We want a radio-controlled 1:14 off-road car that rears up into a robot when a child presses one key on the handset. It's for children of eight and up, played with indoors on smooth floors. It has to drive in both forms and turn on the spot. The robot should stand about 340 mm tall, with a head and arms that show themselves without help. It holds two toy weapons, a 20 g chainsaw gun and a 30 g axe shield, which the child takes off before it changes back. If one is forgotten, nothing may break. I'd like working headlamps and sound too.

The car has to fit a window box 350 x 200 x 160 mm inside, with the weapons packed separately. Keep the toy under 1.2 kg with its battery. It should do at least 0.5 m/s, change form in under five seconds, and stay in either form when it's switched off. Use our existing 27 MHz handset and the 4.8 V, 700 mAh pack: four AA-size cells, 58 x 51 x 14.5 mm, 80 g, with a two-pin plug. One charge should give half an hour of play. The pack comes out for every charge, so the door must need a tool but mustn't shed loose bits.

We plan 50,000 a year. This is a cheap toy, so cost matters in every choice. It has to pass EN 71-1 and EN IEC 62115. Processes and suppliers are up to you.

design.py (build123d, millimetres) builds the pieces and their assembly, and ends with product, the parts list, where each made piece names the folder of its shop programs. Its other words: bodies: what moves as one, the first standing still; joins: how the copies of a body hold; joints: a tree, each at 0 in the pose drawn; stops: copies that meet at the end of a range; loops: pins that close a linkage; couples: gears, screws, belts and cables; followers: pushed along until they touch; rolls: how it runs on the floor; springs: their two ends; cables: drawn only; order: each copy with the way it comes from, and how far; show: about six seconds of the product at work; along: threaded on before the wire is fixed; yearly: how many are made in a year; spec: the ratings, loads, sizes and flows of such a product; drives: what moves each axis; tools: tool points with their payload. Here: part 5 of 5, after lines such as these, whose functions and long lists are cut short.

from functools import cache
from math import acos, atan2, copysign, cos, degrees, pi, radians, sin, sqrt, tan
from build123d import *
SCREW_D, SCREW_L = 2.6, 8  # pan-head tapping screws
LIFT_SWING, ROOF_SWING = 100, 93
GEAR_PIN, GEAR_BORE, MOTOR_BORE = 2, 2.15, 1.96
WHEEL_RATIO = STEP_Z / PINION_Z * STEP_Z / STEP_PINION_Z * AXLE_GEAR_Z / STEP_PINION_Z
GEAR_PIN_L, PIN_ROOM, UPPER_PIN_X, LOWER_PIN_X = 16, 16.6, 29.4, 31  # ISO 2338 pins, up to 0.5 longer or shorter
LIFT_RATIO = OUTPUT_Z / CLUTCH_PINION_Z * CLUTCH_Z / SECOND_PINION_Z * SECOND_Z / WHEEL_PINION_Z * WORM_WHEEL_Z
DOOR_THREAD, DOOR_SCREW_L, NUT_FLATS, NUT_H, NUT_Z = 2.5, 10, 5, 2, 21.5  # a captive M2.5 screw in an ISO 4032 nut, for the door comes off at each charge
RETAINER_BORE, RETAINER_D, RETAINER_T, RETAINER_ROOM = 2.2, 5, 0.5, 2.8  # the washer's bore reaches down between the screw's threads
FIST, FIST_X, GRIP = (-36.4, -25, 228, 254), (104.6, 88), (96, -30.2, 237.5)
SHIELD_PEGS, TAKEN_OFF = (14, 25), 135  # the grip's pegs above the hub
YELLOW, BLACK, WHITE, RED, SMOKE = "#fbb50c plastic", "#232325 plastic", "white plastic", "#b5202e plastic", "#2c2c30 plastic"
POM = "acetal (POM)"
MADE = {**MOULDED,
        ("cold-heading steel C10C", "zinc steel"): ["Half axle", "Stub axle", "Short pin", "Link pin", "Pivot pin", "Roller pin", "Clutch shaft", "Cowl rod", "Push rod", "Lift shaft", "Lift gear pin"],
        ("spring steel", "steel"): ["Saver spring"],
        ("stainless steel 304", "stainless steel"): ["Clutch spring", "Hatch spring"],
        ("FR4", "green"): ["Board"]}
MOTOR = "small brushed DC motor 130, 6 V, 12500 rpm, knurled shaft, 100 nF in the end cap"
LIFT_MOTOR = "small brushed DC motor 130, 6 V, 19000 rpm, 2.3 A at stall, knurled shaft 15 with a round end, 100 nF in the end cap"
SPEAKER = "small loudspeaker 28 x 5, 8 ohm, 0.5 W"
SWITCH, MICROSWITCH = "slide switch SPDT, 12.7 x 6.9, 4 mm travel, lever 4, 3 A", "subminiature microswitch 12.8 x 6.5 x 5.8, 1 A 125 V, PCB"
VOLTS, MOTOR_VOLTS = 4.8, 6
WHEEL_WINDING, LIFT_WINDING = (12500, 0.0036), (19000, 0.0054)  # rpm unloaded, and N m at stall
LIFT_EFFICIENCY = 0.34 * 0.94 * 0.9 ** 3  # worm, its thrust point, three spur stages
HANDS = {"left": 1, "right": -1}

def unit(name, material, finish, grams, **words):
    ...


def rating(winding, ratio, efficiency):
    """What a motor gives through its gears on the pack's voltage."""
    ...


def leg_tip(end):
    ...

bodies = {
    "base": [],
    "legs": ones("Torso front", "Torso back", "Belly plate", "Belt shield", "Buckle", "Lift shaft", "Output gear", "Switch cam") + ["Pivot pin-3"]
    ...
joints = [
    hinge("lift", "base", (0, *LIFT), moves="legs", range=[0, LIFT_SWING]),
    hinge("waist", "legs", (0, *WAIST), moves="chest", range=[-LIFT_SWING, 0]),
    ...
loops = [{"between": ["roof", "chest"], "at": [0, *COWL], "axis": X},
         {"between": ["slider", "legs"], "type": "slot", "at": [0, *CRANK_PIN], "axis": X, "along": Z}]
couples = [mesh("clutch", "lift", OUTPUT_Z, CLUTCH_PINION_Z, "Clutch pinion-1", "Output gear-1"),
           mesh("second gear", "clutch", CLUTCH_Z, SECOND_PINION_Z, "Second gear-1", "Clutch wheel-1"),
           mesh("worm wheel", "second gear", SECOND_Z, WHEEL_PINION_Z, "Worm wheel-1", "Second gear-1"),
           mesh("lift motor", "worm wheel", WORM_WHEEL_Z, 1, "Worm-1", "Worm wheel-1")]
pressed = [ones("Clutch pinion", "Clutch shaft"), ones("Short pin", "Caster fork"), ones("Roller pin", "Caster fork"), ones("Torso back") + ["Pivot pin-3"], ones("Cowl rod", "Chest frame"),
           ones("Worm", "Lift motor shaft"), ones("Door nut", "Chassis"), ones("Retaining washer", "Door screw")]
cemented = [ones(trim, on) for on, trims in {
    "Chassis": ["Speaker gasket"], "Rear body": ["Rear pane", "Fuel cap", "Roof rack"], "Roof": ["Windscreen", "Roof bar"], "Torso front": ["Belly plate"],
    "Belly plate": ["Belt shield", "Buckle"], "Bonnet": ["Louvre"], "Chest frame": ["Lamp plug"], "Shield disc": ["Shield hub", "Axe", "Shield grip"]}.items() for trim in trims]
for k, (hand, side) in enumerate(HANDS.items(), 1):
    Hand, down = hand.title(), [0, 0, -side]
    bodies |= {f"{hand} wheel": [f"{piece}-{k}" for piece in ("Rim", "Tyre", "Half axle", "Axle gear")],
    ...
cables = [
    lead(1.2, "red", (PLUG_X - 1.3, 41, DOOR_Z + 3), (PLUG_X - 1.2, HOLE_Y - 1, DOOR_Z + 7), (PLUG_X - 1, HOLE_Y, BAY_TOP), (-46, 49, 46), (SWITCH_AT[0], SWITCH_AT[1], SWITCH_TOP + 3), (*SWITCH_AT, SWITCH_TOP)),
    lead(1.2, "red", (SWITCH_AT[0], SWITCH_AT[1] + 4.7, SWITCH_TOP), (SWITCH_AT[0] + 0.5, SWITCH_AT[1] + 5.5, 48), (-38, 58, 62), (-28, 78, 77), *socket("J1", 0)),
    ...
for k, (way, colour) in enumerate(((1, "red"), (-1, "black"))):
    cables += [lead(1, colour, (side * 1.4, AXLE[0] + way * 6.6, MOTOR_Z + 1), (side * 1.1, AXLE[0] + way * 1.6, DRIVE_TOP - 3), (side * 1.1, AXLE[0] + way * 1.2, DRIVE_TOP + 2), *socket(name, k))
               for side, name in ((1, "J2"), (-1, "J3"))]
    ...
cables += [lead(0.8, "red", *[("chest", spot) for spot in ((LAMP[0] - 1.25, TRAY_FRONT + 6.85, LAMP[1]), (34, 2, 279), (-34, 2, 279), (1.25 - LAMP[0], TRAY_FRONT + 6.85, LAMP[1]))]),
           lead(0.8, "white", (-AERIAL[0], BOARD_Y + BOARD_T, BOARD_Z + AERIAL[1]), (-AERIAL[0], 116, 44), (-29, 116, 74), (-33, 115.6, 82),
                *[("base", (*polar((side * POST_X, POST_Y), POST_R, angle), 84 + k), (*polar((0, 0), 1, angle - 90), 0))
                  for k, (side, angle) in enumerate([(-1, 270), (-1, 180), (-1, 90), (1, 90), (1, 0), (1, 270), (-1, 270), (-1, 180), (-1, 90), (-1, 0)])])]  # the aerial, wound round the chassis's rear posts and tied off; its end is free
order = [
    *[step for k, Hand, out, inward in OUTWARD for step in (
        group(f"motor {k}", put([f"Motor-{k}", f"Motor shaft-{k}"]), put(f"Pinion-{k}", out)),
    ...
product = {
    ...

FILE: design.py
    "pieces": {
        **{name: {"folder": name.lower().replace(" ", "_"), "material": material, "finish": finish} for (material, finish), names in MADE.items() for name in names},
        "Screw": {"bought": f"TAPPING {SCREW_D}x{SCREW_L}"},
        "Gear pin": {"bought": f"ISO2338 {GEAR_PIN}x{GEAR_PIN_L}"},
        "Door screw": {"bought": f"ISO7045 M{DOOR_THREAD}x{DOOR_SCREW_L}"}, "Door nut": {"bought": f"ISO4032 M{DOOR_THREAD}"},
        "Retaining washer": unit(f"nylon retaining washer for M{DOOR_THREAD}, {RETAINER_BORE} x {RETAINER_D} x {RETAINER_T}", "PA6", WHITE, 0.01),
        "LED": {"bought": "LED 3", "finish": "clear"},
        "Battery": unit("NiMH battery pack 4.8 V 700 mAh, four AA cells, with PTC strap and keyed plug", "steel", "green plastic", 80),
        "Battery plug": unit("JST SM plug and socket, 2 poles, 3 A", "PA6", BLACK, 1.5),
        "Lamp plug": unit("wire-to-wire plug and socket, 2 poles, 1.25 mm pitch", "PA6", WHITE, 0.2),
        "Motor": unit(MOTOR, "steel", "zinc steel", 16.6), "Motor shaft": unit(MOTOR, "steel", "steel", 0.27),
        "Lift motor": unit(LIFT_MOTOR, "steel", "zinc steel", 16.6), "Lift motor shaft": unit(LIFT_MOTOR, "steel", "steel", 0.43),
        "Speaker basket": unit(SPEAKER, "steel", "zinc steel", 5.2), "Speaker cone": unit(SPEAKER, "PET", BLACK, 0.16, flexible=True),
        "Speaker gasket": unit(SPEAKER, "card", BLACK, 0.08), "Speaker terminals": unit(SPEAKER, "brass", "tin", 0.03),
        "Power switch": unit(SWITCH, "steel", "zinc steel", 1.54), "Power switch lever": unit(SWITCH, POM, BLACK, 0.3),
        "End switch": unit(MICROSWITCH, "PBT", BLACK, 0.45), "End switch plunger": unit(MICROSWITCH, "PBT", RED, 0.01), "End switch terminals": unit(MICROSWITCH, "brass", "tin", 0.066),
    },
    "bodies": bodies,
    "joins": [[*pair, how] for how, pairs in (("press", pressed), ("glue", cemented)) for pair in pairs],
    "joints": joints,
    "stops": [{"joint": "lift", "at": at, "between": [half, "Lift cover-1"]} for at, half in ((0, "Torso back-1"), (LIFT_SWING, "Torso front-1"))],
    "loops": loops,
    "couples": couples,
    "springs": [{"copy": "Hatch spring-1", "from": ["chest", leg_tip(0)], "to": ["hatch", leg_tip(1)]}],
    "drives": [*[{"joint": f"{hand} wheel", "by": [f"Motor-{k}", f"Motor shaft-{k}"], **rating(WHEEL_WINDING, WHEEL_RATIO, 0.75)} for k, hand in enumerate(HANDS, 1)],
               {"joint": "lift", "by": ["Lift motor-1", "Lift motor shaft-1"], **rating(LIFT_WINDING, LIFT_RATIO, LIFT_EFFICIENCY)}],  # the clutch passes no more than about 1 N m of the lift's peak
    "tools": [{"on": "Right forearm-1", "at": [-GRIP[0], GRIP[1], FIST[3]], "payload_kg": 0.02}, {"on": "Left forearm-1", "at": [*GRIP[:2], FIST[3]], "payload_kg": 0.03}],
    "rolls": {"along": [0, -1, 0], "wheels": [["left wheel", "Tyre-1"], ["right wheel", "Tyre-2"], ["roller", "Caster roller-1"]]},

    # The 4.8 V pack feeds J1 through its own PTC, its plug and the slide switch, which stops everything; resettable fuse F1 follows. The receiver has a regulator of its own.
    # Three MOSFET bridges (4 A) drive the wheel motors on J2 and J3, 0.7 A each at stall, and the lift motor on J4, 1.6 A; wheels and lift never run together.
    # U1 reads each motor's current on a shunt. It ramps the wheels up and down within 0.45 A, so that the robot doesn't tip, and cuts a blocked one off;
    # a lift that draws over 1 A between its ends backs off and stops. U1 reads the end switches on J5, and runs the lift on for 0.1 s after one closes, onto its stop.
    # It also reads the receiver, whose aerial is on J8, pulses the speaker on J6 through Q1 and R13 (0.2 A), and lights the two amber headlamps,
    # in series, on J7 through Q5 (15 mA). U1's program, the handset and the charger are left out
    "cables": cables,
    "order": order,
    "show": [{"move": {"roll": 120}, "seconds": 1}, {"light": True, "seconds": 0.3}, {"move": {"gun": TAKEN_OFF, "shield": TAKEN_OFF}, "seconds": 0.5},
             {"move": {"lift": LIFT_SWING}, "seconds": 2}, {"move": {"roll": 0}, "seconds": 0.7}, {"move": {"lift": 0}, "seconds": 2}, {"move": {"gun": 0, "shield": 0}, "seconds": 0.5}],
    "spec": {"grams": 1000, "volts": VOLTS, "run_hours": 0.5, "size": [None, None, 340]},  # the mass is an estimate
    "followers": [{"joint": "head", "between": ["Head back-1", "Push rod-1"], "toward": 1}, {"joint": "hatch", "between": ["Hatch-1", "Push rod-1"], "toward": 1},
                  *[{"joint": name, "between": [f"End switch plunger-{k}", "Switch cam-1"], "toward": -1} for k, name in enumerate(("up switch", "down switch"), 1)]],
}
